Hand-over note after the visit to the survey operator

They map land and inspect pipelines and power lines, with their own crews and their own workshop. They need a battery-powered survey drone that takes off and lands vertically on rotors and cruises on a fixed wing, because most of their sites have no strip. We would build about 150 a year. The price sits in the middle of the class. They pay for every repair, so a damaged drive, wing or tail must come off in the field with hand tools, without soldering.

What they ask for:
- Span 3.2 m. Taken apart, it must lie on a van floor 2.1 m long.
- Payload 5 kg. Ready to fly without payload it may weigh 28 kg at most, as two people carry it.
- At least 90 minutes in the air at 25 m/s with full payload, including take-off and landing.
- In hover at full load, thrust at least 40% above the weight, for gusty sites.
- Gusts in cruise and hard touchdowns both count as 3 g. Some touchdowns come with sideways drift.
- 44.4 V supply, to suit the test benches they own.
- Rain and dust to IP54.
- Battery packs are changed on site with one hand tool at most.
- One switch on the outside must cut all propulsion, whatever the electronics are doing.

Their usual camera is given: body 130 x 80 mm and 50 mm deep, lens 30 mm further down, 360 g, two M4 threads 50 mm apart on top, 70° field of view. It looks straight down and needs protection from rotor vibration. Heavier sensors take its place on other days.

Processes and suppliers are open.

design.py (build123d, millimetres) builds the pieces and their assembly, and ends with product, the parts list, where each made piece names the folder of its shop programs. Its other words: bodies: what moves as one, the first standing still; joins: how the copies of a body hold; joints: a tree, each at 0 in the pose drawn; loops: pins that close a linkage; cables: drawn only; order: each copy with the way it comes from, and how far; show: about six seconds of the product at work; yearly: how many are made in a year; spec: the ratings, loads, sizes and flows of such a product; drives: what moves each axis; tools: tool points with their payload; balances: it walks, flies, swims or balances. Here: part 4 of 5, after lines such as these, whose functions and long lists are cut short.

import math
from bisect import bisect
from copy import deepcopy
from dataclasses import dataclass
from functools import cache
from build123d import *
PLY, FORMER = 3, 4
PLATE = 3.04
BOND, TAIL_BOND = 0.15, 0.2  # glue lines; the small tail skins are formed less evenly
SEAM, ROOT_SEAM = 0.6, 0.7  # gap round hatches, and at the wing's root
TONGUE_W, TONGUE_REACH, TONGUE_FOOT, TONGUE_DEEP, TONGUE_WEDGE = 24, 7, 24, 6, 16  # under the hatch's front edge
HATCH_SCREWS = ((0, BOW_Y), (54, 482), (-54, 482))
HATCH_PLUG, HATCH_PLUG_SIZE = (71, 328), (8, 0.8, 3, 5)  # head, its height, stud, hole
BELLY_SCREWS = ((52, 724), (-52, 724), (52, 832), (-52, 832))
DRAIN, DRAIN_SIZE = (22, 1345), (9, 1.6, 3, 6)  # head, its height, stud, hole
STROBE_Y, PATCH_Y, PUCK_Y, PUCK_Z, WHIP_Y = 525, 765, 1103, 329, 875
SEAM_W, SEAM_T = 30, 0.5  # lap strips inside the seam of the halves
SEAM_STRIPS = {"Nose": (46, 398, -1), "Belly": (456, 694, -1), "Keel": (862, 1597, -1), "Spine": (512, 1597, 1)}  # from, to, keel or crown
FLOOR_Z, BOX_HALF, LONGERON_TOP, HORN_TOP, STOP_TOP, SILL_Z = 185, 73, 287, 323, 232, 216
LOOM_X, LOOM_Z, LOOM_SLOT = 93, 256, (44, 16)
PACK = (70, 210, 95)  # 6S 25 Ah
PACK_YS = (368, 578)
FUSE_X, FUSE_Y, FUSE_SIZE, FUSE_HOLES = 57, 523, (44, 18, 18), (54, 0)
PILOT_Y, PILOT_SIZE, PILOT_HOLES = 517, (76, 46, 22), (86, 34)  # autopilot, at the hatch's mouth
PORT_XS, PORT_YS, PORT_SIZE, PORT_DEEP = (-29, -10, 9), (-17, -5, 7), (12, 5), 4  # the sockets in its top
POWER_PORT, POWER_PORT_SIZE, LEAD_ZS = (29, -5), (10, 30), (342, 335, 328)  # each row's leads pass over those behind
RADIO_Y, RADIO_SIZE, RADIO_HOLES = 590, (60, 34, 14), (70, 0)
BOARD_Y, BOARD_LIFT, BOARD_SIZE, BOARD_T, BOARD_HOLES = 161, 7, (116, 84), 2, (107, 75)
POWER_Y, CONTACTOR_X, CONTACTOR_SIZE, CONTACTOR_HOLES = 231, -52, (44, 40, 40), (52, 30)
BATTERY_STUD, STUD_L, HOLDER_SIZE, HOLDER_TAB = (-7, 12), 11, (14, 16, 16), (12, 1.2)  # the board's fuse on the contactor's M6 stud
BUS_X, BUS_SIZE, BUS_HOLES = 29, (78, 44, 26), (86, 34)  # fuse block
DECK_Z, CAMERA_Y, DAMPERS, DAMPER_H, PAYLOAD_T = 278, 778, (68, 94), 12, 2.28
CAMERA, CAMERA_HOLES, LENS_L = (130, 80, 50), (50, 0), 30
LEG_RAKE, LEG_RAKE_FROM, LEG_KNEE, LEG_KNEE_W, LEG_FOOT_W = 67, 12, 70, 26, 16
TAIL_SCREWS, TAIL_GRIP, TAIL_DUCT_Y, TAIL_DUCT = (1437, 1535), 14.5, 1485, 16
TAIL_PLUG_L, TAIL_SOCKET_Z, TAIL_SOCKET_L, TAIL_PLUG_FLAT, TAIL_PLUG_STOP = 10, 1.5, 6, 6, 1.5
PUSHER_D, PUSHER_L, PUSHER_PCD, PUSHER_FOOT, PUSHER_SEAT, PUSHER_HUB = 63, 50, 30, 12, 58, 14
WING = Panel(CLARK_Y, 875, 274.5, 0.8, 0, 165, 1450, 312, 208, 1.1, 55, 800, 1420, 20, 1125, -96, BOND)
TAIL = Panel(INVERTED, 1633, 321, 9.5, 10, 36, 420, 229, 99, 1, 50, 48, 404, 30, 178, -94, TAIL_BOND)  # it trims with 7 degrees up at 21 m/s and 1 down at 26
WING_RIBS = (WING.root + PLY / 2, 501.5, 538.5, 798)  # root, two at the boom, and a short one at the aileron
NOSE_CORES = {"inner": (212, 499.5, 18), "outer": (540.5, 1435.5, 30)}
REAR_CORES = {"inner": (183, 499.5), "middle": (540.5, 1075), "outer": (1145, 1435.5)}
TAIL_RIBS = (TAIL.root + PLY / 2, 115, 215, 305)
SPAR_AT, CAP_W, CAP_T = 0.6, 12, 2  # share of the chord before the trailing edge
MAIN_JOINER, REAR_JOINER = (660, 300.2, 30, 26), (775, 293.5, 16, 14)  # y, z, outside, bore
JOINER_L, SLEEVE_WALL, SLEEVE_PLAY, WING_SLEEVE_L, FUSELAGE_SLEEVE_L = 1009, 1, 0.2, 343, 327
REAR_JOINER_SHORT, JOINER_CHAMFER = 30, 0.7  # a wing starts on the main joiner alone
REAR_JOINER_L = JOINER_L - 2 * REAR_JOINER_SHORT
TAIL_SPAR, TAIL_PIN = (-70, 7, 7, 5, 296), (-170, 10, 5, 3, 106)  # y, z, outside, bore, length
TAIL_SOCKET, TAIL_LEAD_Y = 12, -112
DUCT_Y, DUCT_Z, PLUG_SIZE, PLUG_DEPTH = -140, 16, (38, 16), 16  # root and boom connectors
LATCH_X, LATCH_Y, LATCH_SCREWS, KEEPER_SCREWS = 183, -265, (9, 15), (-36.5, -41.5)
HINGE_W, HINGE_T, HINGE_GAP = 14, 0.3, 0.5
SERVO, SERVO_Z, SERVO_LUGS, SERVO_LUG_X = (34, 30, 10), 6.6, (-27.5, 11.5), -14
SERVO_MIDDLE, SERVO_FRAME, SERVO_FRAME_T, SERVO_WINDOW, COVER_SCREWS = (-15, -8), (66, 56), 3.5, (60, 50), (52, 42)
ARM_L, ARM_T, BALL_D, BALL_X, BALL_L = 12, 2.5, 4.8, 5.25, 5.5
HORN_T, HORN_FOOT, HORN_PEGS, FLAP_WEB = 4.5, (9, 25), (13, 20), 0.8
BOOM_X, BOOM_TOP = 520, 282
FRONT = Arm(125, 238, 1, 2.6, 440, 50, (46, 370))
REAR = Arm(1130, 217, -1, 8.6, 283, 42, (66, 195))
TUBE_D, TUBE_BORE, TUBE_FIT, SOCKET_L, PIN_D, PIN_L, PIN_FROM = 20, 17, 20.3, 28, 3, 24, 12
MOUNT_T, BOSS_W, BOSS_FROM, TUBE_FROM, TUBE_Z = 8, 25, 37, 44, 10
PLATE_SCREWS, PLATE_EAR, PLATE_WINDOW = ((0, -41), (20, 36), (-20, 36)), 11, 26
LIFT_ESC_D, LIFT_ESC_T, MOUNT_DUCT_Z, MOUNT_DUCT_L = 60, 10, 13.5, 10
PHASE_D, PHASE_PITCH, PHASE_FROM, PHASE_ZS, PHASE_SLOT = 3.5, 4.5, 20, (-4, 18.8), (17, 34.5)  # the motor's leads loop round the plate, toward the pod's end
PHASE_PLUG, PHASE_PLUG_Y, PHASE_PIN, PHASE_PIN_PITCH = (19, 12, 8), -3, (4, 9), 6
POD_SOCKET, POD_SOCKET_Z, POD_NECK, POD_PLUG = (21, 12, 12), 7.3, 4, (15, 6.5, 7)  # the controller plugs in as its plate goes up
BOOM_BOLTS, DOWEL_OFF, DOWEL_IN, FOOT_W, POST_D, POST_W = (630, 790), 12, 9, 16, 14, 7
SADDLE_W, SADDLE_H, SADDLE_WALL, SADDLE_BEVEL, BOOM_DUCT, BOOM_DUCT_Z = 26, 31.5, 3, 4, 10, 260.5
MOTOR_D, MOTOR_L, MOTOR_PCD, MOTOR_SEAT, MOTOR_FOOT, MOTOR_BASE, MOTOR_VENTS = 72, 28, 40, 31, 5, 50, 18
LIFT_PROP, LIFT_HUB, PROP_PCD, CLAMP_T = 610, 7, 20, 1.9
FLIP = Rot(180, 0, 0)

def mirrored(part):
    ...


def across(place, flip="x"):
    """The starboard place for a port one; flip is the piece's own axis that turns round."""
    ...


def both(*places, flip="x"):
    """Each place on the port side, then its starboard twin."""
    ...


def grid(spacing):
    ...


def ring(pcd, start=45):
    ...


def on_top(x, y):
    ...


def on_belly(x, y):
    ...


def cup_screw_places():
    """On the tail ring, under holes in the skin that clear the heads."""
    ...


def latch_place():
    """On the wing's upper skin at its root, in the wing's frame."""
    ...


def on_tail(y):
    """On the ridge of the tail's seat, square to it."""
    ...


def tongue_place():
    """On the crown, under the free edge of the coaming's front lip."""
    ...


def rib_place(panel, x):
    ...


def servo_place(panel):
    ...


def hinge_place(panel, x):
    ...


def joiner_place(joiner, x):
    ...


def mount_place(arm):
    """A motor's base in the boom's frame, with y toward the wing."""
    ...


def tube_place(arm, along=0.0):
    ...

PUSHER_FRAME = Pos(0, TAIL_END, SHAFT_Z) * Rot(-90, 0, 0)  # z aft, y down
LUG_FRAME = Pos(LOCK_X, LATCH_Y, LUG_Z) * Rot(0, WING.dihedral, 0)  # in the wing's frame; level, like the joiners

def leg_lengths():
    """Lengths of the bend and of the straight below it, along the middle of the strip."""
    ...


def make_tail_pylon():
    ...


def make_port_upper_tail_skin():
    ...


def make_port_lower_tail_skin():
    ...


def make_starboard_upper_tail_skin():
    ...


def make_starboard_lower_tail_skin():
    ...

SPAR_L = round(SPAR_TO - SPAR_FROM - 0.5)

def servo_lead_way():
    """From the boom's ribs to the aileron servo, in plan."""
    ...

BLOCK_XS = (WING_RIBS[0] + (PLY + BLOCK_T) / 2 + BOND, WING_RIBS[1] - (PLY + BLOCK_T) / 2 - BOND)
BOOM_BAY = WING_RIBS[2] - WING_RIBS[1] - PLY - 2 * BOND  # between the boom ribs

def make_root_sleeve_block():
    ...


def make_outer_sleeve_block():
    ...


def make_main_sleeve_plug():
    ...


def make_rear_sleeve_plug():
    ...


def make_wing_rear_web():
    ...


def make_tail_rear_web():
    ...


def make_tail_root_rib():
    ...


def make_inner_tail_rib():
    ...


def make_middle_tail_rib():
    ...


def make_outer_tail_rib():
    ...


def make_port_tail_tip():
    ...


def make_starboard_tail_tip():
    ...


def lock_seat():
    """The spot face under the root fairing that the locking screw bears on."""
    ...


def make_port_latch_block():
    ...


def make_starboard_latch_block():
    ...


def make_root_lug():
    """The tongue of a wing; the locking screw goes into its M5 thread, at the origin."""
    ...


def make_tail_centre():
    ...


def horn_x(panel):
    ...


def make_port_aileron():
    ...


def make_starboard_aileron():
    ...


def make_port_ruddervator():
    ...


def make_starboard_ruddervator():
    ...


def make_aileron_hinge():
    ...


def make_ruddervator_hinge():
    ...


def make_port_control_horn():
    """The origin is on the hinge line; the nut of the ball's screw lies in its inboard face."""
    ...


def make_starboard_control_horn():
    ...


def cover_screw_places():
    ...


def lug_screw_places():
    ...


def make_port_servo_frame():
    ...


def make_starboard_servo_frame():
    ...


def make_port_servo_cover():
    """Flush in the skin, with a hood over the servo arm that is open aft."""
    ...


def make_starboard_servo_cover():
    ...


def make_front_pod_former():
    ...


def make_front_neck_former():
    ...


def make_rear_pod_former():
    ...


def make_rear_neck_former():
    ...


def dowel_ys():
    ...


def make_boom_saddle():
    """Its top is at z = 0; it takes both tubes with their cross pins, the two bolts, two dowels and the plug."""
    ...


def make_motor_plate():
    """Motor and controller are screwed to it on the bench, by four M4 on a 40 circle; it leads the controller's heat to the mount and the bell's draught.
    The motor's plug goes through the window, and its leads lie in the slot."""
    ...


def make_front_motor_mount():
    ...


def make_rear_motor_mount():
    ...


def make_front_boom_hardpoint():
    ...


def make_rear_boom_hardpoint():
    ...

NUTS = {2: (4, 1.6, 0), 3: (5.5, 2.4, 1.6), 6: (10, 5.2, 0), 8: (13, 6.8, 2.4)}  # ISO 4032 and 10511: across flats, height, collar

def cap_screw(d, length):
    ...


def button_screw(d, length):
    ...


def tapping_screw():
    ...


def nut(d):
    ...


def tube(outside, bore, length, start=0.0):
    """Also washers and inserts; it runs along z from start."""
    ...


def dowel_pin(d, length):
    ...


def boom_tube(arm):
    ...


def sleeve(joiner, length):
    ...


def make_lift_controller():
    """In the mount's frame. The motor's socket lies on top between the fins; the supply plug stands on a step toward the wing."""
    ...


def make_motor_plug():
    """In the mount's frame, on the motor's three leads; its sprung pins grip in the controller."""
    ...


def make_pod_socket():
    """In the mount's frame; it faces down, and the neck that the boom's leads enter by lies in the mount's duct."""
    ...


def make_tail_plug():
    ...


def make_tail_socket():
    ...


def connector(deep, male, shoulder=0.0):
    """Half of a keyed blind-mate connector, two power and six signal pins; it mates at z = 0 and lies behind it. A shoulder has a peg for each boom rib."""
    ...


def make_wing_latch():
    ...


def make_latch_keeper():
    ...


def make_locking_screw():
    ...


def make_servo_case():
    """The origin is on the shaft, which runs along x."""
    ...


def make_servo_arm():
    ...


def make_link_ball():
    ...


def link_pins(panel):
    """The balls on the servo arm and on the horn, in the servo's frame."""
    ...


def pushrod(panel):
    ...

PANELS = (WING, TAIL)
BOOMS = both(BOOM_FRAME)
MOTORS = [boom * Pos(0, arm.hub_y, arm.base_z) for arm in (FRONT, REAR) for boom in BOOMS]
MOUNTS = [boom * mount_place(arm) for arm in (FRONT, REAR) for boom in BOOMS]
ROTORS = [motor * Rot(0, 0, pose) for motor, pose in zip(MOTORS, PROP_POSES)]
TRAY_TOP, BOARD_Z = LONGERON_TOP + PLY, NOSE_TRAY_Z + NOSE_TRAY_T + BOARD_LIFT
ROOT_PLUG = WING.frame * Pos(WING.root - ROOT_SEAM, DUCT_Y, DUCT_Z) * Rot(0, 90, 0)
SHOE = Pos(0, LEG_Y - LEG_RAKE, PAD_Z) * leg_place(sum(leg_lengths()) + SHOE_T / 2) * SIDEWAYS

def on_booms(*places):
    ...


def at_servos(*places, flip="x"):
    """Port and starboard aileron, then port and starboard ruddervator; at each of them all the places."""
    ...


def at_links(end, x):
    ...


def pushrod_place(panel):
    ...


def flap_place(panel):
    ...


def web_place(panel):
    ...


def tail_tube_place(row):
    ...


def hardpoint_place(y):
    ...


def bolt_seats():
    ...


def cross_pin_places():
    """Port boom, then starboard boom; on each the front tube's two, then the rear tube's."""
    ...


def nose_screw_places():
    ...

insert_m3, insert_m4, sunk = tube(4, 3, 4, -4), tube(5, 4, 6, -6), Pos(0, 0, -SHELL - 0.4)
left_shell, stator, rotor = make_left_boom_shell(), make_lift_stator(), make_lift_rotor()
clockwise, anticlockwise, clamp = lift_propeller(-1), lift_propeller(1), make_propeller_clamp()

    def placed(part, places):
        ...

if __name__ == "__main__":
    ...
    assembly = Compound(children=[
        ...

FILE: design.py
        *placed(make_wing_rear_web(), both(web_place(WING), flip="z")),  # Wing rear web
        *placed(sleeve(MAIN_JOINER, WING_SLEEVE_L), both(joiner_place(MAIN_JOINER, WING.root))),  # Main wing sleeve
        *placed(sleeve(REAR_JOINER, WING_SLEEVE_L), both(joiner_place(REAR_JOINER, WING.root))),  # Rear wing sleeve
        *placed(make_root_sleeve_block(), both(rib_place(WING, BLOCK_XS[0]), flip="z")),  # Root sleeve block
        *placed(make_outer_sleeve_block(), both(rib_place(WING, BLOCK_XS[1]), flip="z")),  # Outer sleeve block
        *placed(make_main_sleeve_plug(), both(joiner_place(MAIN_JOINER, WING.root + WING_SLEEVE_L - PLY / 2))),  # Main sleeve plug
        *placed(make_rear_sleeve_plug(), both(joiner_place(REAR_JOINER, WING.root + WING_SLEEVE_L - REAR_JOINER_SHORT - PLY / 2))),  # Rear sleeve plug
        WING.frame * make_port_latch_block(),  # Port latch block-1
        across(WING.frame) * make_starboard_latch_block(),  # Starboard latch block-1
        *placed(make_root_lug(), both(WING.frame * LUG_FRAME, flip="y")),  # Root lug
        *placed(make_locking_screw(), both(WING.frame * lock_seat() * FLIP)),  # Locking screw
        *placed(make_wing_latch(), both(WING.frame * latch_place(), flip="y")),  # Wing latch
        *placed(make_latch_keeper(), both(WING.frame * latch_place(), flip="y")),  # Latch keeper
        *placed(tapping_screw(), both(*[WING.frame * latch_place() * Pos(x, 0, 1) for x in LATCH_SCREWS + KEEPER_SCREWS])),  # Latch screw
        *placed(connector(PLUG_DEPTH, False), both(ROOT_PLUG * Pos(0, 0, ROOT_SEAM) * FLIP)),  # Root socket
        *placed(connector(PLUG_DEPTH, False, BOOM_BAY), both(WING.frame * Pos(BOOM_X, DUCT_Y, 0) * FLIP)),  # Boom socket
        *placed(make_front_boom_hardpoint(), both(hardpoint_place(BOOM_BOLTS[0]))),  # Front boom hardpoint
        *placed(make_rear_boom_hardpoint(), both(hardpoint_place(BOOM_BOLTS[1]))),  # Rear boom hardpoint
        *placed(tube(12, 6.4, 1.6), bolt_seats()[:2]),  # Boom washer
        *placed(tube(10, 5.3, 1), bolt_seats()[2:]),  # Rear boom washer
        *placed(cap_screw(6, 50), [seat * Pos(0, 0, 1.6) for seat in bolt_seats()[:2]]),  # Front boom bolt
        *placed(cap_screw(5, 40), [seat * Pos(0, 0, 1) for seat in bolt_seats()[2:]]),  # Rear boom bolt
        # tail
        Location() * make_tail_pylon(),  # Tail pylon-1
        Location() * make_tail_centre(),  # Tail centre-1
        *placed(insert_m4, [on_tail(y) * Pos(0, 0, -0.6) for y in TAIL_SCREWS]),  # Tail insert
        *placed(button_screw(4, 20), [on_tail(y) * Pos(0, 0, TAIL_GRIP) for y in TAIL_SCREWS]),  # Tail screw
        on_tail(TAIL_DUCT_Y) * make_tail_plug(),  # Tail plug-1
        on_tail(TAIL_DUCT_Y) * Pos(0, 0, TAIL_SOCKET_Z) * make_tail_socket(),  # Tail socket-1
        TAIL.frame * TAIL.chord_plane * make_port_upper_tail_skin(),  # Port upper tail skin-1
        TAIL.frame * TAIL.chord_plane * make_port_lower_tail_skin(),  # Port lower tail skin-1
        across(TAIL.frame * TAIL.chord_plane) * make_starboard_upper_tail_skin(),  # Starboard upper tail skin-1
        across(TAIL.frame * TAIL.chord_plane) * make_starboard_lower_tail_skin(),  # Starboard lower tail skin-1
        TAIL.frame * make_port_tail_tip(),  # Port tail tip-1
        across(TAIL.frame) * make_starboard_tail_tip(),  # Starboard tail tip-1
        *placed(make_tail_root_rib(), both(rib_place(TAIL, TAIL_RIBS[0]), flip="z")),  # Tail root rib
        *placed(make_inner_tail_rib(), both(rib_place(TAIL, TAIL_RIBS[1]), flip="z")),  # Inner tail rib
        *placed(make_middle_tail_rib(), both(rib_place(TAIL, TAIL_RIBS[2]), flip="z")),  # Middle tail rib
        *placed(make_outer_tail_rib(), both(rib_place(TAIL, TAIL_RIBS[3]), flip="z")),  # Outer tail rib
        *placed(make_tail_rear_web(), both(web_place(TAIL), flip="z")),  # Tail rear web
        *placed(tube(*TAIL_SPAR[2:]), both(tail_tube_place(TAIL_SPAR))),  # Tail spar
        *placed(tube(*TAIL_PIN[2:]), both(tail_tube_place(TAIL_PIN))),  # Tail rod
        # control surfaces
        flap_place(WING) * make_port_aileron(),  # Port aileron-1
        across(flap_place(WING)) * make_starboard_aileron(),  # Starboard aileron-1
        flap_place(TAIL) * make_port_ruddervator(),  # Port ruddervator-1
        across(flap_place(TAIL)) * make_starboard_ruddervator(),  # Starboard ruddervator-1
        *placed(make_aileron_hinge(), both(flap_place(WING) * Pos(0, 0, -HINGE_T / 2))),  # Aileron hinge
        *placed(make_ruddervator_hinge(), both(flap_place(TAIL) * Pos(0, 0, -HINGE_T / 2))),  # Ruddervator hinge
        *placed(make_port_control_horn(), [hinge_place(panel, horn_x(panel)) for panel in PANELS]),  # Port control horn
        *placed(make_starboard_control_horn(), [across(hinge_place(panel, horn_x(panel))) for panel in PANELS]),  # Starboard control horn
        *placed(make_port_servo_frame(), at_servos(Location())[::2]),  # Port servo frame
        *placed(make_starboard_servo_frame(), at_servos(Location())[1::2]),  # Starboard servo frame
        *placed(make_port_servo_cover(), at_servos(Location())[::2]),  # Port servo cover
        *placed(make_starboard_servo_cover(), at_servos(Location())[1::2]),  # Starboard servo cover
        *placed(make_servo_case(), at_servos(Pos(0, 0, SERVO_Z), flip="z")),  # Servo case
        *placed(make_servo_arm(), at_servos(Pos(0, 0, SERVO_Z), flip="y")),  # Servo arm
        *placed(tapping_screw(), at_servos(*[place * FLIP for place in lug_screw_places()])),  # Servo screw
        *placed(tapping_screw(), at_servos(*[place * FLIP for place in cover_screw_places()])),  # Cover screw
        *placed(pushrod(WING), both(pushrod_place(WING))),  # Aileron pushrod
        *placed(pushrod(TAIL), both(pushrod_place(TAIL))),  # Ruddervator pushrod
        *placed(make_link_ball(), at_links(0, BALL_X)[:2] + at_links(1, BALL_X)[:2]),  # Aileron ball
        *placed(make_link_ball(), at_links(0, BALL_X)[2:] + at_links(1, BALL_X)[2:]),  # Ruddervator ball
        *placed(cap_screw(2, 8), at_links(0, ARM_T + BALL_L)),  # Arm screw
        *placed(cap_screw(2, 10), at_links(1, ARM_T + BALL_L)),  # Horn screw
        *placed(nut(2), [place * FLIP for place in at_links(1, ARM_T - HORN_T + NUTS[2][1])]),  # Horn nut
        # booms
        *placed(left_shell, BOOMS),  # Left boom shell
        *placed(mirrored(left_shell), BOOMS),  # Right boom shell
        *placed(make_boom_saddle(), on_booms(Pos(0, 0, BOOM_TOP))),  # Boom saddle
        *placed(dowel_pin(6, 16), on_booms(*[Pos(0, y, BOOM_TOP - DOWEL_IN) for y in dowel_ys()])),  # Boom dowel
        *placed(connector(SADDLE_H - SADDLE_WALL - 1.4, True), on_booms(Pos(0, WING.trail_y + DUCT_Y, BOOM_TOP - 0.3))),  # Boom plug
        *placed(boom_tube(FRONT), on_booms(tube_place(FRONT))),  # Front boom tube
        *placed(boom_tube(REAR), on_booms(tube_place(REAR))),  # Rear boom tube
        *placed(dowel_pin(PIN_D, PIN_L), cross_pin_places()),  # Cross pin
        *placed(make_front_pod_former(), on_booms(tube_place(FRONT, FRONT.formers[0]))),  # Front pod former
        *placed(make_front_neck_former(), on_booms(tube_place(FRONT, FRONT.formers[1]))),  # Front neck former
        *placed(make_rear_pod_former(), on_booms(tube_place(REAR, REAR.formers[0]))),  # Rear pod former
        *placed(make_rear_neck_former(), on_booms(tube_place(REAR, REAR.formers[1]))),  # Rear neck former
        *placed(make_front_motor_mount(), MOUNTS[:2]),  # Front motor mount
        *placed(make_rear_motor_mount(), MOUNTS[2:]),  # Rear motor mount
        *placed(make_motor_plate(), [mount * Pos(0, 0, PLATE / 2) for mount in MOUNTS]),  # Motor plate
        *placed(cap_screw(4, 10), [mount * Pos(*ear) * FLIP for mount in MOUNTS for ear in PLATE_SCREWS]),  # Plate screw
        *placed(make_lift_controller(), MOUNTS),  # Lift controller
        *placed(make_motor_plug(), MOUNTS),  # Motor plug
        *placed(make_pod_socket(), MOUNTS),  # Pod socket
        *placed(stator, MOUNTS),  # Lift stator
        *placed(rotor, ROTORS),  # Lift rotor
        *placed(cap_screw(4, 20), [motor * hole * Pos(0, 0, PLATE + LIFT_ESC_T) for motor in MOTORS for hole in ring(MOTOR_PCD)]),  # Motor screw
        *placed(clockwise, [ROTORS[k] * Pos(0, 0, -MOTOR_SEAT) for k in (0, 3)]),  # Clockwise propeller
        *placed(anticlockwise, [ROTORS[k] * Pos(0, 0, -MOTOR_SEAT) for k in (1, 2)]),  # Anticlockwise propeller
        *placed(clamp, [place * Pos(0, 0, -MOTOR_SEAT - LIFT_HUB - CLAMP_T / 2) for place in ROTORS]),  # Propeller clamp
        *placed(button_screw(3, 14), [place * hole * Pos(0, 0, -MOTOR_SEAT - LIFT_HUB - CLAMP_T) * FLIP for place in ROTORS for hole in ring(PROP_PCD)]),  # Propeller screw
    ])


# ================================================================ product
SIDES = ("Port", "Starboard")
WHITE, ALLOY = "#f2f2ee paint", "aluminium"
UP, DOWN, AFT, AHEAD, PORT, STARBOARD = [0, 0, 1], [0, 0, -1], [0, 1, 0], [0, -1, 0], [1, 0, 0], [-1, 0, 0]
WING_RIB_NAMES = ("Root rib", "Inner boom rib", "Outer boom rib")
CORE_NAMES = [f"{bay} nose core" for bay in NOSE_CORES] + [f"{bay} rear core" for bay in REAR_CORES]
TAIL_RIB_NAMES = ("Tail root rib", "Inner tail rib", "Middle tail rib", "Outer tail rib")
FRAME_NAMES = ("Stop frame", "Main frame", "Rear frame", "Bay frame", "Front cone frame", "Rear cone frame")
TAIL_FRAME_NAMES = ("Front tail frame", "Rear tail frame")
FORMER_NAMES = ("Front pod former", "Front neck former", "Rear pod former", "Rear neck former")
HALVES = ("Port fuselage half-1", "Starboard fuselage half-1")
ROTOR_NAMES = ("front port rotor", "front starboard rotor", "rear port rotor", "rear starboard rotor")
PROPELLERS = ("Clockwise propeller-1", "Anticlockwise propeller-1", "Anticlockwise propeller-2", "Clockwise propeller-2")


def made(material, finish, *names):
    return {name: {"folder": name.lower().replace(" ", "_"), "material": material, "finish": finish} for name in names}


def handed(*names):
    return [f"{side} {name}" for name in names for side in SIDES]


def bought(what, finish, material, grams, *names, **more):
    return {name: {"bought": what, "finish": finish, "material": material, "grams": grams, **more} for name in names}


def standard(what, *names):
    return {name: {"bought": what, "finish": "brass" if "INSERT" in what else "stainless steel"} for name in names}


def carbon_tube(name, outside, bore, length, ends=""):
    grams = round(1.55e-3 * math.pi / 4 * (outside**2 - bore**2) * length)
    return bought(f"carbon fibre tube {outside:g} x {bore:g}, {length:g} long{ends}", "black plastic", "carbon fibre", grams, name)


def thread(male, d, pitch, start, end):
    return {"male": male, "d": d, "pitch": pitch, "from": list(start), "to": list(end)}


def tapped(d, pitch, holes, start, end):
    return [thread(False, d, pitch, (hole * Pos(0, 0, start)).position, (hole * Pos(0, 0, end)).position) for hole in holes]


def copies(name, *numbers):
    return [f"{name}-{n}" for n in numbers]


def batch(name, count, k=0):
    """The k-th lot of count copies."""
    return copies(name, *range(k * count + 1, (k + 1) * count + 1))


def way(place, *local):
    return [round(v, 5) for v in (place * Pos(*local)).position - place.position]


def spot(place, *local):
    return [round(v, 2) for v in (place * Pos(*local)).position]


def put(names, come_from=None, travel=40):
    step = {"put": [names] if isinstance(names, str) else list(names)}
    return {**step, "from": come_from, "travel": travel} if come_from else step


def drive_in(name, places, travel=25, first=1):
    """Screws and inserts, each along its own axis."""
    return [put(f"{name}-{first + k}", way(place, 0, 0, 1), travel) for k, place in enumerate(places)]


def group(name, steps, come_from, travel):
    return [{"group": name, "steps": steps}, put("@" + name, come_from, travel)]


LIFT_MOTOR = "brushless outrunner motor 72 x 28, 170 rpm/V, 44.4 V, 80 A peak, on two ball bearings, with 40 of lead"
PUSHER_MOTOR = "brushless outrunner motor 63 x 50, 200 rpm/V, 44.4 V, 2 kW peak, on two ball bearings, with a Hall index and two drive pins"
WING_SERVO = "digital wing servo 30 x 10 x 35, steel gears, 7.4 V, 1.1 N m, with arm"
CONNECTOR = "keyed blind-mate connector {}, two 8 mm contacts for 110 A, 200 A for a minute, and 6 signal pins; the contacts float 0.5 and come out from the front"
pieces = {
    **made("PC", WHITE, *handed("fuselage half", "upper wing skin", "lower wing skin", "upper tail skin", "lower tail skin", "aileron", "ruddervator"), "Top hatch", "Belly cover", "Left boom shell", "Right boom shell"),
    **made("PA12", WHITE, *handed("root fairing", "wing tip", "tail tip", "servo cover"), "Ventral fin", "Tail pylon", "Tail centre"),
    **made("PA12", "dark grey plastic", *handed("latch block", "servo frame", "coaming rail", "control horn"), "Front coaming", "Rear coaming", "Belly coaming", "Nose frame", "Nose tray", "Tray lug", "Cooling inlet", "Antenna stalk", "Window ring", "Hatch tongue"),
    **made("PA12", "light grey plastic", "Switch bezel", "Leg shoe"),
    # plywood is sealed with the epoxy that bonds it
    **made("plywood", "birch", *FRAME_NAMES, "Aileron rib", *TAIL_RIB_NAMES, *FORMER_NAMES, "Longeron", "Battery floor", "Payload deck", "Avionics tray", "Spar web", "Wing rear web", "Tail rear web",
           "Main sleeve plug", "Rear sleeve plug", "Root sleeve block", "Outer sleeve block", "Front hatch bow", "Rear hatch bow"),
    # the cores are rigid polystyrene foam (XPS 300)
    **made("foam", "light blue foam", *handed(*CORE_NAMES)),
    **made("aluminium 6061-T6", ALLOY, "Leg hardpoint", "Firewall", "Boom saddle", "Front motor mount", "Rear motor mount", "Front boom hardpoint", "Rear boom hardpoint", "Root lug", "Payload plate",
           *WING_RIB_NAMES, *TAIL_FRAME_NAMES, "Motor plate", "Tail ring"),
    **made("aluminium 6061-T6", "black anodised aluminium", "Nose plug", "Propeller clamp"),
    **made("aluminium 7075-T6", WHITE, *handed("leg")),
    **made("aluminium 5052-H32", ALLOY, "Controller shelf"),
    **made("fabric", "white fabric", "Aileron hinge", "Ruddervator hinge"),
    **made("fabric", "black fabric", "Inlet gauze", "Outlet gauze"),
    **made("rubber", "light grey rubber", "Fin shoe"),
    **made("foam", "light grey foam", "Root gasket", "Top cushion", "Side cushion", "End cushion"),
    **made("FR4", "green", "Distribution board"),
    **carbon_tube("Main joiner", *MAIN_JOINER[2:], JOINER_L, ", ground"),
    **carbon_tube("Rear joiner", *REAR_JOINER[2:], REAR_JOINER_L, ", ground"),
    **{name: part for size, joiner in (("Main", MAIN_JOINER), ("Rear", REAR_JOINER)) for where, length in (("fuselage", FUSELAGE_SLEEVE_L), ("wing", WING_SLEEVE_L))
       for name, part in carbon_tube(f"{size} {where} sleeve", joiner[2] + 2 * SLEEVE_WALL, joiner[2] + SLEEVE_PLAY, length).items()},
    **carbon_tube("Front boom tube", TUBE_D, TUBE_BORE, FRONT.tube_l, ", cross-drilled 3 at both ends"),
    **carbon_tube("Rear boom tube", TUBE_D, TUBE_BORE, REAR.tube_l, ", cross-drilled 3 at both ends"),
    **carbon_tube("Tail spar", *TAIL_SPAR[2:]),
    **carbon_tube("Tail rod", *TAIL_PIN[2:]),
    **bought(f"pultruded carbon fibre strip {CAP_W} x {CAP_T}, {SPAR_L} long", "black plastic", "carbon fibre", 47, "Spar cap"),
    **{name: part for where, (first, last, _) in SEAM_STRIPS.items()
       for name, part in bought(f"glass-epoxy strip {SEAM_W} x {SEAM_T}, {last - first} long", "#d8d8b0 plastic", "glass fibre", round(1.8e-3 * SEAM_W * SEAM_T * (last - first)), f"{where} seam strip").items()},
    **bought(LIFT_MOTOR, "black anodised aluminium", "aluminium", 240, "Lift stator", threads=tapped(4, 0.7, ring(MOTOR_PCD), 0, -MOTOR_FOOT - 3.5)),
    **bought(LIFT_MOTOR, "black anodised aluminium", "steel", 140, "Lift rotor", threads=tapped(3, 0.5, ring(PROP_PCD), -MOTOR_SEAT, 3 - MOTOR_L)),
    **bought(PUSHER_MOTOR, "black anodised aluminium", "aluminium", 330, "Pusher stator", threads=tapped(4, 0.7, ring(PUSHER_PCD), 0, 9)),
    **bought(PUSHER_MOTOR, "black anodised aluminium", "steel", 220, "Pusher rotor", threads=[thread(True, 8, 1.25, (0, 0, PUSHER_SEAT + PUSHER_HUB + 13), (0, 0, PUSHER_SEAT + PUSHER_HUB - 3))]),
    **bought("carbon propeller 24 x 8 in, clockwise", "#1c1c1c plastic", "carbon fibre", 75, "Clockwise propeller"),
    **bought("carbon propeller 24 x 8 in, anticlockwise", "#1c1c1c plastic", "carbon fibre", 75, "Anticlockwise propeller"),
    **bought("carbon pusher propeller 19 x 12 in, drilled for two drive pins", "#1c1c1c plastic", "carbon fibre", 65, "Pusher propeller"),
    **bought("potted brushless speed controller 44.4 V 80 A, with heat sink, fan and propeller parking", "black anodised aluminium", "aluminium", 100, "Speed controller"),
    **bought("round finned brushless speed controller 44.4 V 80 A, 60 across, for a motor's base, with motor socket and supply plug", "black anodised aluminium", "aluminium", 80, "Lift controller"),
    **bought("three-pole motor plug, sprung 4 mm pins, 80 A", "yellow plastic", "PA6", 6, "Motor plug"),
    **bought("keyed right-angle blind-mate socket, two 4.5 mm contacts for 90 A and 2 signal pins; the contacts float 0.5", "yellow plastic", "PA6", 7, "Pod socket"),
    **bought("mini blade fuse 7.5 A 58 V in a covered holder for an M6 stud", "red plastic", "PA6", 9, "Board fuse"),
    **bought("MIDI fuse 200 A 58 V in a covered holder", "black plastic", "PA6", 35, "Main fuse"),
    **bought("normally open DC contactor 60 V 400 A, M6 studs, 48 V 2 W coil with economiser, switched precharge, current sensor and fused load-side tap", "black plastic", "PA6", 190, "Contactor",
             threads=[thread(True, 6, 1, (*BATTERY_STUD, CONTACTOR_SIZE[2] + STUD_L), (*BATTERY_STUD, CONTACTOR_SIZE[2]))]),
    **bought("covered fuse block 58 V 400 A with minus bar, M6 studs, MIDI fuses 2 x 150 A and 60 A", "black plastic", "PA6", 140, "Fuse block"),
    **bought("keyed blind-mate connector, 6 signal pins", "yellow plastic", "PA6", 3, "Tail plug", "Tail socket"),
    **bought("M4 x 8 thumb screw with a wing head", "stainless steel", "stainless steel", 3, "Hatch thumb screw", threads=[thread(True, 4, 0.7, (0, 0, 0), (0, 0, -8))]),
    **bought("flat blanking plug for a 5 hole", "white plastic", "PA6", 0.1, "Hatch plug"),
    **bought("one-way drain plug for a 6 hole, IP65", "black plastic", "PA6", 0.2, "Drain plug"),
    **bought("nylon sealing washer M4", "white plastic", "PA6", 0.04, "Hatch washer"),
    **bought("nylon sealing washer M3", "white plastic", "PA6", 0.02, "Belly washer"),
    **bought(WING_SERVO, ALLOY, "aluminium", 25, "Servo case"),
    **bought(WING_SERVO, "red anodised aluminium", "aluminium", 3, "Servo arm", threads=[thread(False, 2, 0.4, (ARM_T, 0, -ARM_L), (0, 0, -ARM_L))]),
    **{name: part for flap, length in (("Aileron", 42), ("Ruddervator", 44)) for piece, finish, material, grams in (("pushrod", "black plastic", "steel", 2), ("ball", "brass", "brass", 0.4))
       for name, part in bought(f"M2 pushrod with two ball links, {length} between centres", finish, material, grams, f"{flap} {piece}").items()},
    **bought("lithium battery pack 6S 22.2 V 25 Ah, with protection board and thermistor", "dark blue plastic", "lithium polymer", 2750, "Battery"),
    **bought("double-sided hook-and-loop battery strap 20 x 460", "black fabric", "fabric", 12, "Battery strap"),
    **bought("self-adhesive webbing pull strap 20 x 230", "red fabric", "fabric", 5, "Pull strap"),
    **bought("autopilot 5 V 3 W, with damped inertial sensors and barometer", "orange plastic", "aluminium", 110, "Autopilot"),
    **bought("telemetry and control radio 5 V 2 W", "black plastic", "aluminium", 55, "Radio"),
    **bought("airspeed and static pressure sensor 5 V 0.1 W", "black plastic", "ABS", 10, "Airspeed sensor"),
    **bought("mapping camera 12 V 6 W", "black plastic", "aluminium", 360, "Camera", threads=tapped(4, 0.7, grid(CAMERA_HOLES), 0, -8)),
    **bought("optical window 50 x 1.1", "clear", "glass", 5, "Camera window"),
    **bought("captive gel vibration damper 16 x 12, 4 N/mm, with stops at 4 of travel that bear 150 N, M3 stud and M3 socket", "black rubber", "silicone", 8, "Damper", threads=[thread(True, 3, 0.5, (0, 0, 8), (0, 0, 0)), thread(False, 3, 0.5, (0, 0, -DAMPER_H), (0, 0, 7 - DAMPER_H))]),
    **bought("pitot-static tube 6 x 98, M8", "#5a5a5a anodised aluminium", "aluminium", 9, "Pitot tube", threads=[thread(True, 8, 1.25, (0, 0, 0), (0, 0, -12))]),
    **bought("satellite receiver and compass 5 V 0.5 W, 52 across", "black plastic", "ASA", 35, "Antenna puck"),
    **bought("flat satellite receiver 5 V 0.3 W, 44 across", "light grey plastic", "ASA", 15, "Patch antenna"),
    **bought("strobe lamp 12 V 0.5 W, 26 across", "white plastic", "PC", 5, "Strobe lamp"),
    **bought("whip antenna 900 MHz", "black rubber", "ASA", 8, "Whip antenna"),
    **bought(CONNECTOR.format("plug"), "yellow plastic", "PA6", 22, "Root plug", "Boom plug"),
    **bought(CONNECTOR.format("socket"), "yellow plastic", "PA6", 22, "Root socket", "Boom socket"),
    **bought("low draw latch with wire loop", "#6a6a6a steel", "stainless steel", 9, "Wing latch"),
    **bought("hook keeper for a draw latch", "#6a6a6a steel", "stainless steel", 2, "Latch keeper"),
    **bought("M5 x 20 locking screw with grip", "#4a4a4a steel", "stainless steel", 16, "Locking screw", threads=[thread(True, 5, 0.8, (0, 0, 0), (0, 0, -20))]),
    **bought("self-adhesive closed-cell foam tape 7 x 1.7", "black rubber", "foam", 3, "Hatch gasket", "Belly gasket"),
    **bought("cable bush for a 12 hole", "black plastic", "PA6", 0.3, "Cable bush"),
    **bought("sealed two-pole rocker switch 21 x 15, 60 V DC 3 A, IP65, with a separate red LED and locking tabs", "black plastic", "PA6", 6, "Arming switch"),
    # screws that go into metal and the horn nuts get medium thread locker; those that pass through polycarbonate, and tail, boom and locking screws, a nylon patch
    **standard("INSERT M3x4", "Belly insert", "Nose insert", "Board insert", "Tray insert"),
    **standard("INSERT M4x6", "Hatch insert", "Tail insert"),
    **standard("ISO7380 M3x6", "Belly screw", "Nose screw", "Board screw", "Firewall screw"),
    **standard("ISO7380 M3x8", "Tray screw", "Damper screw", "Controller screw"),
    **standard("ISO10642 M3x10", "Avionics screw"),
    **standard("ISO7380 M3x14", "Propeller screw"),
    **standard("ISO7380 M4x8", "Hatch screw", "Camera screw"),
    **standard("ISO7380 M4x20", "Tail screw"),
    **standard("ISO7380 M5x16", "Leg bolt"),
    **standard("ISO4762 M2x8", "Arm screw"),
    **standard("ISO4762 M2x10", "Horn screw"),
    **standard("ISO4762 M4x20", "Motor screw"),
    **standard("ISO4762 M4x10", "Plate screw"),
    **standard("ISO4762 M4x12", "Pusher screw"),
    **standard("ISO4762 M6x50", "Front boom bolt"),
    **standard("ISO4762 M5x40", "Rear boom bolt"),
    **standard("TAPPING 2.2x6.5", "Latch screw", "Servo screw", "Cover screw"),
    **standard("ISO4032 M2", "Horn nut"),
    **standard("ISO4032 M6", "Stud nut"),
    **standard("ISO10511 M3", "Avionics nut", "Damper nut", "Controller nut"),
    **standard("ISO7040 M8", "Pusher nut"),
    **standard("ISO7089 M6", "Boom washer"),
    **standard("ISO7089 M5", "Rear boom washer"),
    **standard("ISO7089 M8", "Pusher washer"),
    **standard("ISO2338 6x16", "Boom dowel"),
    **standard("ISO2338 3x24", "Cross pin"),
}
bodies, joints, loops, drives, joins = {"airframe": []}, [], [], [], []


def glue(first, *others):
    joins.extend([first, other, "glue"] for other in others)


# ---- rotors
for k, (name, place) in enumerate(zip(ROTOR_NAMES, MOTORS)):
    bodies[name] = [f"Lift rotor-{k + 1}", PROPELLERS[k], f"Propeller clamp-{k + 1}", *batch("Propeller screw", 4, k)]
    joints.append({"name": name, "type": "hinge", "on": "airframe", "moves": name, "at": spot(place, 0, 0, -MOTOR_L / 2), "axis": way(place, 0, 0, 1)})
    drives.append({"joint": name, "by": [f"Lift stator-{k + 1}", f"Lift rotor-{k + 1}"], "rated": 2.3, "peak": 4.3, "speed": 39000, "brake": False})
bodies["pusher"] = ["Pusher rotor-1", "Pusher propeller-1", "Pusher washer-1", "Pusher nut-1"]
joints.append({"name": "pusher", "type": "hinge", "on": "airframe", "moves": "pusher", "at": spot(PUSHER_FRAME, 0, 0, PUSHER_L / 2), "axis": AFT})
drives.append({"joint": "pusher", "by": ["Pusher stator-1", "Pusher rotor-1"], "rated": 1.2, "peak": 2.5, "speed": 45000, "brake": False})

# ---- control surfaces
def control_linkage(panel, side):
    """Bodies, joints and bonds of one surface with its servo; gives the steps that fit them."""
    flap, surface = ("Aileron", "wing") if panel == WING else ("Ruddervator", "tail")
    hand, n, pair = SIDES[side], 2 * PANELS.index(panel) + side + 1, PANELS.index(panel) + 1
    name, frame = f"{hand} {flap}".lower(), both(servo_place(panel))[side]
    out, (arm_pin, horn_pin) = 1 - 2 * side, link_pins(panel)
    axis, under, outboard = way(frame, 1, 0, 0), way(frame, 0, 0, -1), way(frame, out, 0, 0)
    blade, strip, rod, balls = f"{hand} {flap.lower()}-1", f"{flap} hinge-{side + 1}", f"{flap} pushrod-{side + 1}", copies(f"{flap} ball", side + 1, side + 3)
    horn = f"{hand} control horn-{pair}"
    bodies[name] = [blade, horn, balls[1], f"Horn screw-{n}", f"Horn nut-{n}"]
    bodies[name + " servo"] = [f"Servo arm-{n}", balls[0], f"Arm screw-{n}"]
    bodies[name + " pushrod"] = [rod]
    joints.extend([
        {"name": name, "type": "hinge", "on": "airframe", "moves": name, "at": spot(frame, 0, horn_pin.Y, 0), "axis": axis, "range": [-panel.travel, panel.travel], "flexes": strip},
        {"name": name + " servo", "type": "hinge", "on": "airframe", "moves": name + " servo", "at": spot(frame, -4 * out, 0, SERVO_Z), "axis": axis},
        {"name": name + " pushrod", "type": "hinge", "on": name + " servo", "moves": name + " pushrod", "at": spot(frame, BALL_X * out, 0, arm_pin.Z), "axis": axis},
    ])
    loops.append({"between": [name + " pushrod", name], "at": spot(frame, BALL_X * out, horn_pin.Y, horn_pin.Z), "axis": axis})
    # arm and horn are equal, so the surface follows the servo one to one
    drives.append({"joint": name, "by": [f"Servo case-{n}", f"Servo arm-{n}"], "rated": 0.4, "peak": 1.1, "speed": 400, "brake": False})
    glue(f"{hand} lower {surface} skin-1", strip, f"{hand} servo frame-{pair}")
    glue(blade, strip, horn)
    return [
        put(blade, way(frame, 0, 1, 0), 90), put(strip, under), put(horn, under),
        put([f"Servo case-{n}", f"Servo arm-{n}"], under), put(batch("Servo screw", 2, n - 1), under),
        put([rod, *balls], under), put(f"Horn nut-{n}", [-v for v in outboard], 8), put([f"Arm screw-{n}", f"Horn screw-{n}"], outboard, 12),
        put(f"{hand} servo cover-{pair}", under), put(batch("Cover screw", 4, n - 1), under),
    ]


def closed_panel(panel, side, ribs, *inside, laid_in=()):
    """Bonds and steps that close a panel's skins over its ribs; cores are laid into the lower skin first."""
    surface, hand, frame = "wing" if panel == WING else "tail", SIDES[side], both(panel.frame)[side]
    upper, lower, tip = (f"{hand} {part}-1" for part in (f"upper {surface} skin", f"lower {surface} skin", f"{surface} tip"))
    web, square = f"{surface.title()} rear web-{side + 1}", way(frame, 0, 0, 1)
    glue(upper, lower, tip, web, *ribs, *inside)
    glue(lower, tip, web, *ribs)
    tray = [put(lower), put(f"{hand} servo frame-{PANELS.index(panel) + 1}", square), *[put(piece, square, 70) for piece in (*laid_in, web)]]
    return [*group(f"{hand} lower {surface}".lower(), tray, [-v for v in square], 70), put(tip, square, 70), put(upper, square, 70), *control_linkage(panel, side)]


def wing_steps(side):
    n, frame, out = side + 1, both(WING.frame)[side], 1 - 2 * side
    ribs, block, web = [f"{name}-{n}" for name in WING_RIB_NAMES], f"{SIDES[side]} latch block-1", f"Spar web-{n}"
    caps, sleeves, posts = copies("Spar cap", n, n + 2), [f"Main wing sleeve-{n}", f"Rear wing sleeve-{n}"], [f"Front boom hardpoint-{n}", f"Rear boom hardpoint-{n}"]
    up, down, inboard = way(frame, 0, 0, 1), way(frame, 0, 0, -1), way(frame, -out, 0, 0)
    blocks = [f"Root sleeve block-{n}", f"Outer sleeve block-{n}"]
    cores, closer, socket = [f"{SIDES[side]} {name}-1" for name in CORE_NAMES], f"Aileron rib-{n}", f"Boom socket-{n}"
    glue(web, *ribs[1:], *caps)
    for filler, rib in zip(blocks, ribs):
        glue(filler, web, rib, sleeves[0])
    glue(f"{SIDES[side]} lower wing skin-1", caps[0], block)
    for rib in ribs[:2]:
        glue(rib, *sleeves)
    for rib in ribs[1:]:
        glue(rib, *posts, socket)  # a bead of silicone closes the skins round posts and socket
    glue(ribs[0], block, f"Root socket-{n}", f"Root gasket-{n}")
    glue(block, f"Root lug-{n}")
    plugs = [f"Main sleeve plug-{n}", f"Rear sleeve plug-{n}"]
    for pipe, plug in zip(sleeves, plugs):
        glue(pipe, plug)
    return [
        put(web), *group(f"{SIDES[side]} boom ribs".lower(), [put(ribs[2]), put([*posts, socket], inboard), put(ribs[1], inboard)], up, 60),
        put(caps[0], down), put(caps[1], up), put(ribs[0], inboard), put(blocks, AHEAD),
        *[step for pipe, plug in zip(sleeves, plugs) for step in group(pipe.lower(), [put(pipe), put(plug, [out, 0, 0], 45)], [-out, 0, 0], 360)],
        put(block, up, 60), put(f"Root lug-{n}", [-out, 0, 0], 70), put(f"Root socket-{n}", inboard),
        *closed_panel(WING, side, [*ribs, closer, *cores], caps[1], block, laid_in=[*cores, closer]), put(f"Root gasket-{n}", inboard),
    ]


def tail_steps(side):
    n, outboard = side + 1, way(both(TAIL.frame)[side], 1 - 2 * side, 0, 0)
    ribs, spar, rod = [f"{name}-{n}" for name in TAIL_RIB_NAMES], f"Tail spar-{n}", f"Tail rod-{n}"
    glue("Tail centre-1", spar, rod, ribs[0])
    glue(spar, *ribs)
    glue(rod, *ribs[:2])
    return [put([spar, rod], outboard), *[put(rib, outboard, 300) for rib in ribs], *closed_panel(TAIL, side, ribs)]


def boom_steps(side):
    """The leads are part of the boom: they are drawn bare through saddle, tubes and mounts before the cross pins go in, and soldered to plug and sockets before these are bonded."""
    n, frame = side + 1, BOOMS[side]
    saddle, shells, up, down = f"Boom saddle-{n}", [f"Left boom shell-{n}", f"Right boom shell-{n}"], way(frame, 0, 0, 1), way(frame, 0, 0, -1)
    steps = [put(saddle), put([*copies("Boom dowel", n, n + 2), f"Boom plug-{n}"], up)]
    joins.extend([dowel, saddle, "press"] for dowel in copies("Boom dowel", n, n + 2))
    glue(saddle, f"Boom plug-{n}")
    glue(*shells)
    for end, arm, k in (("Front", FRONT, side), ("Rear", REAR, side + 2)):
        pipe, mount, formers = f"{end} boom tube-{n}", f"{end} motor mount-{n}", [f"{end} {where} former-{n}" for where in ("neck", "pod")]
        outward = way(frame * tube_place(arm), 0, 0, -1)
        glue(pipe, saddle, mount, *formers)
        for shell in shells:
            glue(shell, *formers)
        pins, socket = batch("Cross pin", 2, 2 * side + (arm == REAR)), f"Pod socket-{k + 1}"
        glue(mount, socket)
        joins.extend([pin, host, "press"] for pin, host in zip(pins, (mount, saddle)))
        steps += [put(pipe, outward, 60), *[put(former, outward, arm.tube_l) for former in formers], put(mount, outward), put(pins, way(frame, 1, 0, 0)),
                  {"put": [socket], "path": [way(MOUNTS[k], 0, -20, 0), way(MOUNTS[k], 0, 0, 40)]}]
    steps += [put(shells[0], way(frame, 1, 0, 0), 90), put(shells[1], way(frame, -1, 0, 0), 90)]
    for k in (side, side + 2):
        drive = [put(f"Motor plate-{k + 1}"), put([f"Lift stator-{k + 1}", f"Lift rotor-{k + 1}"], down), put(f"Lift controller-{k + 1}", up), put(batch("Motor screw", 4, k), up),
                 put(f"Motor plug-{k + 1}", way(MOUNTS[k], 0, -1, 0))]
        joins.append([f"Motor plug-{k + 1}", f"Lift controller-{k + 1}", "press"])
        steps += [*group(f"lift drive {k + 1}", drive, down, 60), put(batch("Plate screw", 3, k), down, 50)]
    return steps


# ---- fuselage
longerons, sleeves = batch("Longeron", 2), ["Main fuselage sleeve-1", "Rear fuselage sleeve-1"]
strips = [f"{where} seam strip-1" for where in SEAM_STRIPS]
glue(*HALVES)
for half in HALVES:
    glue(half, *[f"{name}-1" for name in FRAME_NAMES + TAIL_FRAME_NAMES], *strips, "Tail ring-1", "Nose frame-1", "Front coaming-1", "Rear coaming-1", "Belly coaming-1", "Nose plug-1", "Leg hardpoint-1", "Ventral fin-1", "Tail pylon-1",
         "Antenna stalk-1", "Patch antenna-1", "Strobe lamp-1", "Whip antenna-1")
for side, longeron in enumerate(longerons):
    glue(longeron, "Battery floor-1", "Stop frame-1", "Main frame-1", "Rear frame-1", "Payload deck-1", "Leg hardpoint-1", f"Side cushion-{side + 1}", f"Tray lug-{side + 1}", *sleeves)
    glue(f"{SIDES[side]} root fairing-1", HALVES[side], f"Root plug-{side + 1}", *sleeves)
    glue(f"{SIDES[side]} coaming rail-1", HALVES[side], "Front coaming-1", "Rear coaming-1", "Hatch gasket-1")
    glue(f"{SIDES[side]} leg-1", f"Leg shoe-{side + 1}")
    glue(f"Cooling inlet-{side + 1}", HALVES[side], f"Inlet gauze-{side + 1}")
    glue(HALVES[side], f"Drain plug-{side + 1}")
    glue(f"Battery-{side + 3}", f"Pull strap-{side + 1}")
glue("Battery floor-1", "Stop frame-1", "Main frame-1", "Rear frame-1", "Leg hardpoint-1")
glue("Payload deck-1", "Bay frame-1")
glue("Nose frame-1", "Nose plug-1")
glue(HALVES[0], "Switch bezel-1")
glue("Top hatch-1", "Front hatch bow-1", "Rear hatch bow-1", "Hatch tongue-1", *batch("Hatch plug", 2))
glue("Hatch gasket-1", "Front coaming-1", "Rear coaming-1")
glue("Belly gasket-1", "Belly coaming-1")
glue("Window ring-1", "Belly cover-1", "Camera window-1")
glue("Antenna stalk-1", "Antenna puck-1")
glue("Ventral fin-1", "Fin shoe-1", *[f"{name}-1" for name in TAIL_FRAME_NAMES])
glue("Firewall-1", "Cable bush-1", "Outlet gauze-1")
glue("Tail pylon-1", "Tail plug-1")
glue("Tail centre-1", "Tail socket-1")
glue("Avionics tray-1", *batch("Top cushion", 4))
glue("Rear frame-1", "End cushion-1")
joins.append(["Arming switch-1", "Switch bezel-1", "snap"])
for strap in batch("Battery strap", 2):  # the rear packs are shut in by the floor, the cushions and the front packs
    joins.extend([strap, held, "tie"] for held in (*longerons, *batch("Battery", 2)))
for host, inserts in (("Front coaming-1", ["Hatch insert-1"]), ("Rear coaming-1", copies("Hatch insert", 2, 3)), ("Belly coaming-1", batch("Belly insert", 4)),
                      ("Nose tray-1", batch("Nose insert", 4) + batch("Board insert", 14)), ("Tail pylon-1", batch("Tail insert", 2)),
                      ("Tray lug-1", ["Tray insert-1"]), ("Tray lug-2", ["Tray insert-2"])):
    joins.extend([insert, host, "press"] for insert in inserts)  # knurled, and melted in with a hot tip

hatch_seats, belly_seats = [on_top(*at) for at in HATCH_SCREWS], [on_belly(*at) for at in BELLY_SCREWS]
latches, tail_up = both(WING.frame * latch_place()), way(on_tail(TAIL_DUCT_Y), 0, 0, 1)
order = [
    put(HALVES[1]),
    *group("battery box", [
        put("Battery floor-1"), put(longerons[0], PORT), put(longerons[1], STARBOARD), put("Main frame-1", AHEAD, 300), put("Rear frame-1", AFT, 150), put("Stop frame-1", AHEAD),
        put("Leg hardpoint-1", DOWN), put("Side cushion-1", STARBOARD), put("Side cushion-2", PORT), put("End cushion-1", AHEAD),
        *group("deck", [put("Payload deck-1"), put(batch("Damper", 4), DOWN), put(batch("Damper nut", 4), UP)], AFT, 200),
        put("Bay frame-1", AFT), put(sleeves, PORT, 300), put("Tray lug-1", PORT), put("Tray lug-2", STARBOARD), put(batch("Tray insert", 2), UP),
        put(strips[3], UP), put([f"{name}-1" for name in FRAME_NAMES[4:] + TAIL_FRAME_NAMES], DOWN, 150), put(strips[:3], DOWN, 70),
    ], PORT, 360),
    *group("nose", [put("Nose frame-1"), put("Nose plug-1", AHEAD, 60)], PORT, 150),
    *group("nose tray", [put("Nose tray-1"), *drive_in("Nose insert", nose_screw_places(), 10), put(batch("Board insert", 14), UP),
                         put(["Distribution board-1", "Airspeed sensor-1", "Contactor-1", "Fuse block-1"], UP, 60), put(batch("Board screw", 14), UP)], PORT, 260),
    *group("hatch coaming", [put("Front coaming-1"), put(["Port coaming rail-1", "Starboard coaming rail-1"], AFT), put("Rear coaming-1", AFT), *drive_in("Hatch insert", hatch_seats, 10)], PORT, 260),
    *group("belly coaming", [put("Belly coaming-1"), *drive_in("Belly insert", belly_seats, 10)], PORT, 260),
    put(HALVES[0], PORT, 200), put("Tail ring-1", AFT, 60),
    *drive_in("Nose screw", nose_screw_places()),
    {"put": ["Board fuse-1"], "path": [[0, 0, STUD_L + 3], [0, 40, 0], [0, 0, 120]]}, put("Stud nut-1", UP, 120),
    put("Port root fairing-1", PORT, 120), put("Starboard root fairing-1", STARBOARD, 120),
    *drive_in("Root plug", both(ROOT_PLUG)),
    put("Ventral fin-1", DOWN, 70), put("Fin shoe-1", DOWN), put(["Tail pylon-1", "Antenna stalk-1"], UP), put([*batch("Tail insert", 2), "Tail plug-1"], tail_up), put("Antenna puck-1", UP),
    *drive_in("Strobe lamp", [on_top(0, STROBE_Y)]), *drive_in("Patch antenna", [on_top(0, PATCH_Y)]), *drive_in("Whip antenna", [on_belly(0, WHIP_Y)]), *drive_in("Drain plug", both(on_belly(*DRAIN))),
    *group("port inlet", [put("Cooling inlet-1"), put("Inlet gauze-1", STARBOARD)], PORT, 40),
    *group("starboard inlet", [put("Cooling inlet-2"), put("Inlet gauze-2", PORT)], STARBOARD, 40), put("Switch bezel-1", PORT), put("Arming switch-1", PORT),
    put(["Port leg-1", "Starboard leg-1"], DOWN), put(batch("Leg bolt", 4), DOWN), *[put(f"Leg shoe-{k + 1}", way(shoe, 0, -LEG_RAKE / (sum(leg_lengths()) - LEG_RAKE_FROM), 1)) for k, shoe in enumerate(both(SHOE))],
    *group("pusher drive", [
        put("Firewall-1"), put("Cable bush-1", AHEAD), put("Outlet gauze-1", AFT), put(["Pusher stator-1", "Pusher rotor-1"], AFT), put("Controller shelf-1", AHEAD), put(batch("Pusher screw", 4), AHEAD),
        put("Speed controller-1", UP), put(batch("Controller screw", 2), UP), put(batch("Controller nut", 2), DOWN, 10),
    ], AFT, 130),
    *drive_in("Firewall screw", both(*cup_screw_places())),
    {"group": "avionics", "steps": [
        put("Avionics tray-1"), put(batch("Top cushion", 4), DOWN), put(["Autopilot-1", "Radio-1", *batch("Main fuse", 2)], UP), put(batch("Avionics screw", 10), DOWN), put(batch("Avionics nut", 10), UP),
    ]},
    {"put": ["@avionics"], "path": [[0, -12, 0], [0, 0, 6], [0, -160, 0], [0, 0, 160]]},
    put(batch("Tray screw", 2), UP, 120),
    *group("camera", [put("Payload plate-1"), put("Camera-1", DOWN), put(batch("Camera screw", 2), UP)], DOWN, 130),
    put(batch("Damper screw", 4), DOWN, 110),
    put("Belly gasket-1", DOWN),
    *group("belly cover", [put("Belly cover-1"), put("Window ring-1", UP), put("Camera window-1", way(on_belly(0, CAMERA_Y), 0, 0, -1))], DOWN, 60),
    *drive_in("Belly washer", belly_seats), *drive_in("Belly screw", belly_seats),
    put(["Main joiner-1", "Rear joiner-1"], PORT, 720),
    *group("port wing", wing_steps(0), PORT, 380),
    *group("starboard wing", wing_steps(1), STARBOARD, 380),
    put(batch("Locking screw", 2), DOWN),
    *drive_in("Latch keeper", latches), *drive_in("Wing latch", latches), *drive_in("Latch screw", latches * 4),
    *group("port boom", boom_steps(0), way(BOOMS[0], 0, 0, -1), 80),
    *group("starboard boom", boom_steps(1), way(BOOMS[1], 0, 0, -1), 80),
    *drive_in("Boom washer", BOOMS), *drive_in("Rear boom washer", BOOMS), *drive_in("Front boom bolt", BOOMS, 60), *drive_in("Rear boom bolt", BOOMS, 60),
    *group("tail", [put("Tail centre-1"), put("Tail socket-1", [-v for v in tail_up]), *tail_steps(0), *tail_steps(1)], tail_up, 60),
    put(batch("Tail screw", 2), tail_up),
    put("Pitot tube-1", AHEAD),
    *[step for n in (1, 2) for step in ({"group": f"rear pack {n}", "steps": [put(f"Battery-{n + 2}"), put(f"Pull strap-{n}", [0, 0.6, 0.8])]},
                                        {"put": [f"@rear pack {n}"], "path": [[0, PACK_YS[0] - PACK_YS[1], 0], [0, 0, 220]]})],
    *[put(pack, UP, 220) for pack in copies("Battery", 1, 2)],
    {"put": batch("Battery strap", 2), "in_place": "tied"},
    put("Hatch gasket-1", UP),
    {"group": "hatch", "steps": [put("Top hatch-1"), put(["Front hatch bow-1", "Rear hatch bow-1", "Hatch tongue-1"], DOWN, 100), *drive_in("Hatch plug", both(on_top(*HATCH_PLUG)))]},
    {"put": ["@hatch"], "turn": {"at": spot(tongue_place()), "axis": PORT, "angle": 1.5}, "path": [way(tongue_place() * Rot(TONGUE_WEDGE + 1, 0, 0), 0, 2 * TONGUE_REACH, 0), [0, 0, 130]]},
    *drive_in("Hatch washer", hatch_seats), *drive_in("Hatch screw", hatch_seats[:1]), *drive_in("Hatch thumb screw", hatch_seats[1:]),
    *[step for k, place in enumerate(MOTORS) for step in (put(names, way(place, 0, 0, -1)) for names in (PROPELLERS[k], f"Propeller clamp-{k + 1}", batch("Propeller screw", 4, k)))],
    put("Pusher propeller-1", AFT), put("Pusher washer-1", AFT), put("Pusher nut-1", AFT),
]


# ---- wiring
RED, DARK, GREY = "red rubber", "black rubber", "grey rubber"
SERVO_CORES = {-1: DARK, 0: RED, 1: "orange rubber"}
BEND = 3.6  # diameters


def cable(d, finish, corners, place=Location(), bend=BEND):
    """A run on the airframe, straight between its corners and rounded at each."""
    points = [(place * Pos(*corner)).position for corner in corners]
    ways = [(b - a).normalized() for a, b in zip(points, points[1:])]
    through = [(points[0], ways[0])]
    for point, before, after in zip(points[1:], ways, ways[1:]):
        reach = max(bend * d * math.tan(math.radians(before.get_angle(after)) / 2), d)
        through += [(point - before * reach, before), (point + after * reach, after)]
    through.append((points[-1], ways[-1]))
    return {"d": d, "finish": finish, "through": [["airframe", [round(v, 2) for v in point], [round(v, 4) for v in heading]] for point, heading in through]}


def sided(side, corners):
    return [(side * x, y, z) for x, y, z in corners]


def beside(corners, shift):
    """The same run moved aside, with its ends still on their plugs."""
    points = [Vector(corner) + shift for corner in corners]
    for end, near in ((0, 1), (-1, -2)):
        heading = (points[near] - points[end]).normalized()
        points[end] -= heading * shift.dot(heading)
    return points


def from_board(plug, high):
    """Straight up out of a plug."""
    return [(plug[0], BOARD_Y + plug[1], BOARD_Z + BOARD_T), (plug[0], BOARD_Y + plug[1], high)]


def from_bus(x, y, high):
    """Straight up from a stud of the fuse block."""
    return [(BUS_X + x, POWER_Y + y, BOARD_Z + BUS_SIZE[2]), (BUS_X + x, POWER_Y + y, high)]


def from_contactor(x, y, high):
    return [(CONTACTOR_X + x, POWER_Y + y, BOARD_Z + CONTACTOR_SIZE[2]), (CONTACTOR_X + x, POWER_Y + y, high)]


def from_autopilot(column, row, high=None):
    """Straight up out of a socket, and aft through the main frame's arch."""
    x, y, z = PORT_XS[column], PILOT_Y + PORT_YS[row], high or LEAD_ZS[row]
    return [(x, y, TRAY_TOP + PILOT_SIZE[2] - PORT_DEEP), (x, y, z), (x, RADIO_Y + 20 - 20 * row, z)]


def to_root_plug(z, turn_y, pin):
    """Along the loom from the rear frame, and out through the side of the fuselage."""
    end = (ROOT_PLUG * Pos(0, pin, -PLUG_DEPTH)).position
    return [(LOOM_X, turn_y, z), (LOOM_X - 3, end.Y, end.Z), tuple(end)]


def battery_leads(side):
    """A string: contactor, front pack, fuse, rear pack, minus bar."""
    fuse = TRAY_TOP + FUSE_SIZE[2]
    top, front, rear = FLOOR_Z + PACK[2], PACK_YS[0] - PACK[1] / 2 + 32, PACK_YS[1] - PACK[1] / 2 + 8
    return [
        cable(6, RED, [*from_contactor(BATTERY_STUD[0] + 10 * side, BATTERY_STUD[1], top + 26), (24 * side, front, top + 26), (24 * side, front, top)]),
        cable(6, DARK, [*from_bus(6 * side - 23, 16, top + 40), (6 * side, rear, top + 40), (6 * side, rear, top)]),
        cable(6, DARK, sided(side, [(FUSE_X, FUSE_Y - 83, top), (FUSE_X, FUSE_Y - 83, fuse + 22), (FUSE_X, FUSE_Y - 17, fuse + 22), (FUSE_X, FUSE_Y - 17, fuse)])),
        cable(6, RED, sided(side, [(FUSE_X, FUSE_Y - 1, fuse), (FUSE_X, FUSE_Y - 1, fuse + 34), (47, rear - 3, fuse + 34), (47, rear - 3, top)])),
    ]


def wing_leads(side):
    frame, start, end = both(WING.frame)[side < 0], WING.root + PLUG_DEPTH, WING_RIBS[1] + PLY / 2 + BOND
    servo = (WING.servo_x - 4 - SERVO[0], WING.servo_y + SERVO_MIDDLE[1], SERVO_Z + 1)
    first, last = (Vector(*point) for point in servo_lead_way())
    along_groove = [tuple(first + (last - first) * share)[:2] for share in (0.15, 0.96)]
    to_servo = [(start, DUCT_Y, 21), (545, DUCT_Y, 21), *[(x, y, z) for (x, y), z in zip(along_groove, (14, 9.5))], (servo[0] - 8, servo[1], servo[2]), servo]
    if side > 0:
        feeds = [*from_bus(25, 4, 283), (80, 268, 283), (90, 320, 268)], [*from_bus(33, -12, 280), (90, 256, 273), (LOOM_X, 310, 260)]
    else:
        feeds = [*from_bus(-33, -16, 283), (-72, 202, 283), (-82, 262, 283), (-90, 320, 268)], [*from_bus(-23, -16, 292), (-76, 190, 276), (-90, 256, 273), (-LOOM_X, 310, 260)]
    return [
        cable(6, RED, [*feeds[0], *sided(side, [(LOOM_X, 480, LOOM_Z + 5), *to_root_plug(LOOM_Z + 5, 712, 2)])]),
        cable(6, DARK, [*feeds[1], *sided(side, [(LOOM_X, 480, LOOM_Z - 2), *to_root_plug(LOOM_Z - 2, 722, 12)])]),
        cable(4, GREY, [*from_autopilot(1 + side, 0), *sided(side, [(LOOM_X, RADIO_Y + 20, 325), (LOOM_X, 632, LOOM_Z + 12), *to_root_plug(LOOM_Z + 12, 704, -9)])]),
        *[cable(d, finish, sided(side, [(start, DUCT_Y + y, 12), (end, DUCT_Y + y, 12)]), frame) for d, finish, y in ((6, RED, 0), (6, DARK, 7), (3, GREY, -7))],
        *[cable(1.4, finish, sided(side, [(x, y + 1.5 * k, z) for x, y, z in to_servo]), frame) for k, finish in SERVO_CORES.items()],
    ]


def rotor_leads(boom, arm):
    """From the boom's plug under the bolt and the saddle's cross pin, and over the mount's, to the pod's socket; and the motor's three phases to their plug."""
    mount, plug_y = mount_place(arm), WING.trail_y + DUCT_Y - arm.inward * (PLUG_SIZE[0] - 0.3) / 2
    low, near, high, end = ((tube_place(arm, along) * Pos(0, drop, 0)).position for along, drop in ((arm.tube_l, 4.6), (arm.tube_l - 40, 4.6), (40, -4.3), (6, -4.3)))
    start = [Vector(0, plug_y, BOOM_DUCT_Z), Vector(0, low.Y + 9 * arm.inward, BOOM_DUCT_Z), low, near]
    finish = [high, end, (mount * Pos(0, BOSS_FROM + POD_NECK, MOUNT_DUCT_Z)).position]
    leads = [cable(4.2, colour, [point + Vector(x, 0, 0.3 * (k < len(start))) for k, point in enumerate(start + finish)], boom) for colour, x in ((RED, 2.2), (DARK, -2.2))]
    aside = [near + (high - near) * share + Vector(5.8, 0, z) for share, z in ((0.35, -2.4), (0.65, 2.4))]
    leads.append(cable(2, GREY, [*[point - Vector(0, 0, 2) for point in start], *aside, *[point + Vector(0, 0, 2.4) for point in finish]], boom))
    (under, over), turn = PHASE_ZS, -PHASE_FROM - 3.2 * PHASE_D
    loop = [(-PHASE_FROM, under), (turn, under), (turn, over), (PHASE_PLUG_Y - PHASE_PLUG[1], over)]
    return leads + [cable(PHASE_D, DARK, [(k * PHASE_PITCH, y, z) for y, z in loop], boom * mount, 3.1) for k in (-1, 0, 1)]


def tail_leads(side):
    inside = [(TAIL.frame * Pos(x, y, z)).position for x, y, z in ((22, TAIL_LEAD_Y, 8.5), (120, TAIL_LEAD_Y, 8.5), (TAIL.servo_x - 4 - SERVO[0], TAIL_LEAD_Y, 8))]
    plug, below, socket, above = ((on_tail(TAIL_DUCT_Y) * Pos(3 * side, 0, z)).position for z in (-TAIL_PLUG_L, -36, TAIL_SOCKET_Z + TAIL_SOCKET_L, 13.5))
    trunk = [(x + 3 * side, y, z) for x, y, z in (*from_autopilot(0, 2), (PORT_XS[0], 700, LEAD_ZS[2]), (-18, 866, 308), (-18, 1180, 268), (0, 1400, 262))]
    runs = [*trunk, below, plug], [socket, above, *sided(side, inside)]
    return [cable(1.1, finish, beside(run, Vector(side, -0.8, -1) * (0.9 * k))) for run in runs for k, finish in SERVO_CORES.items()]


def slack(x, z):
    """Waves in the tail cone, so that the pusher drive can be drawn out far enough to unplug it."""
    return [(x + swing, y, z) for swing, y in ((46, 925), (-42, 990), (34, 1056), (-28, 1116), (18, 1180), (-20, 1246), (0, 1310))]
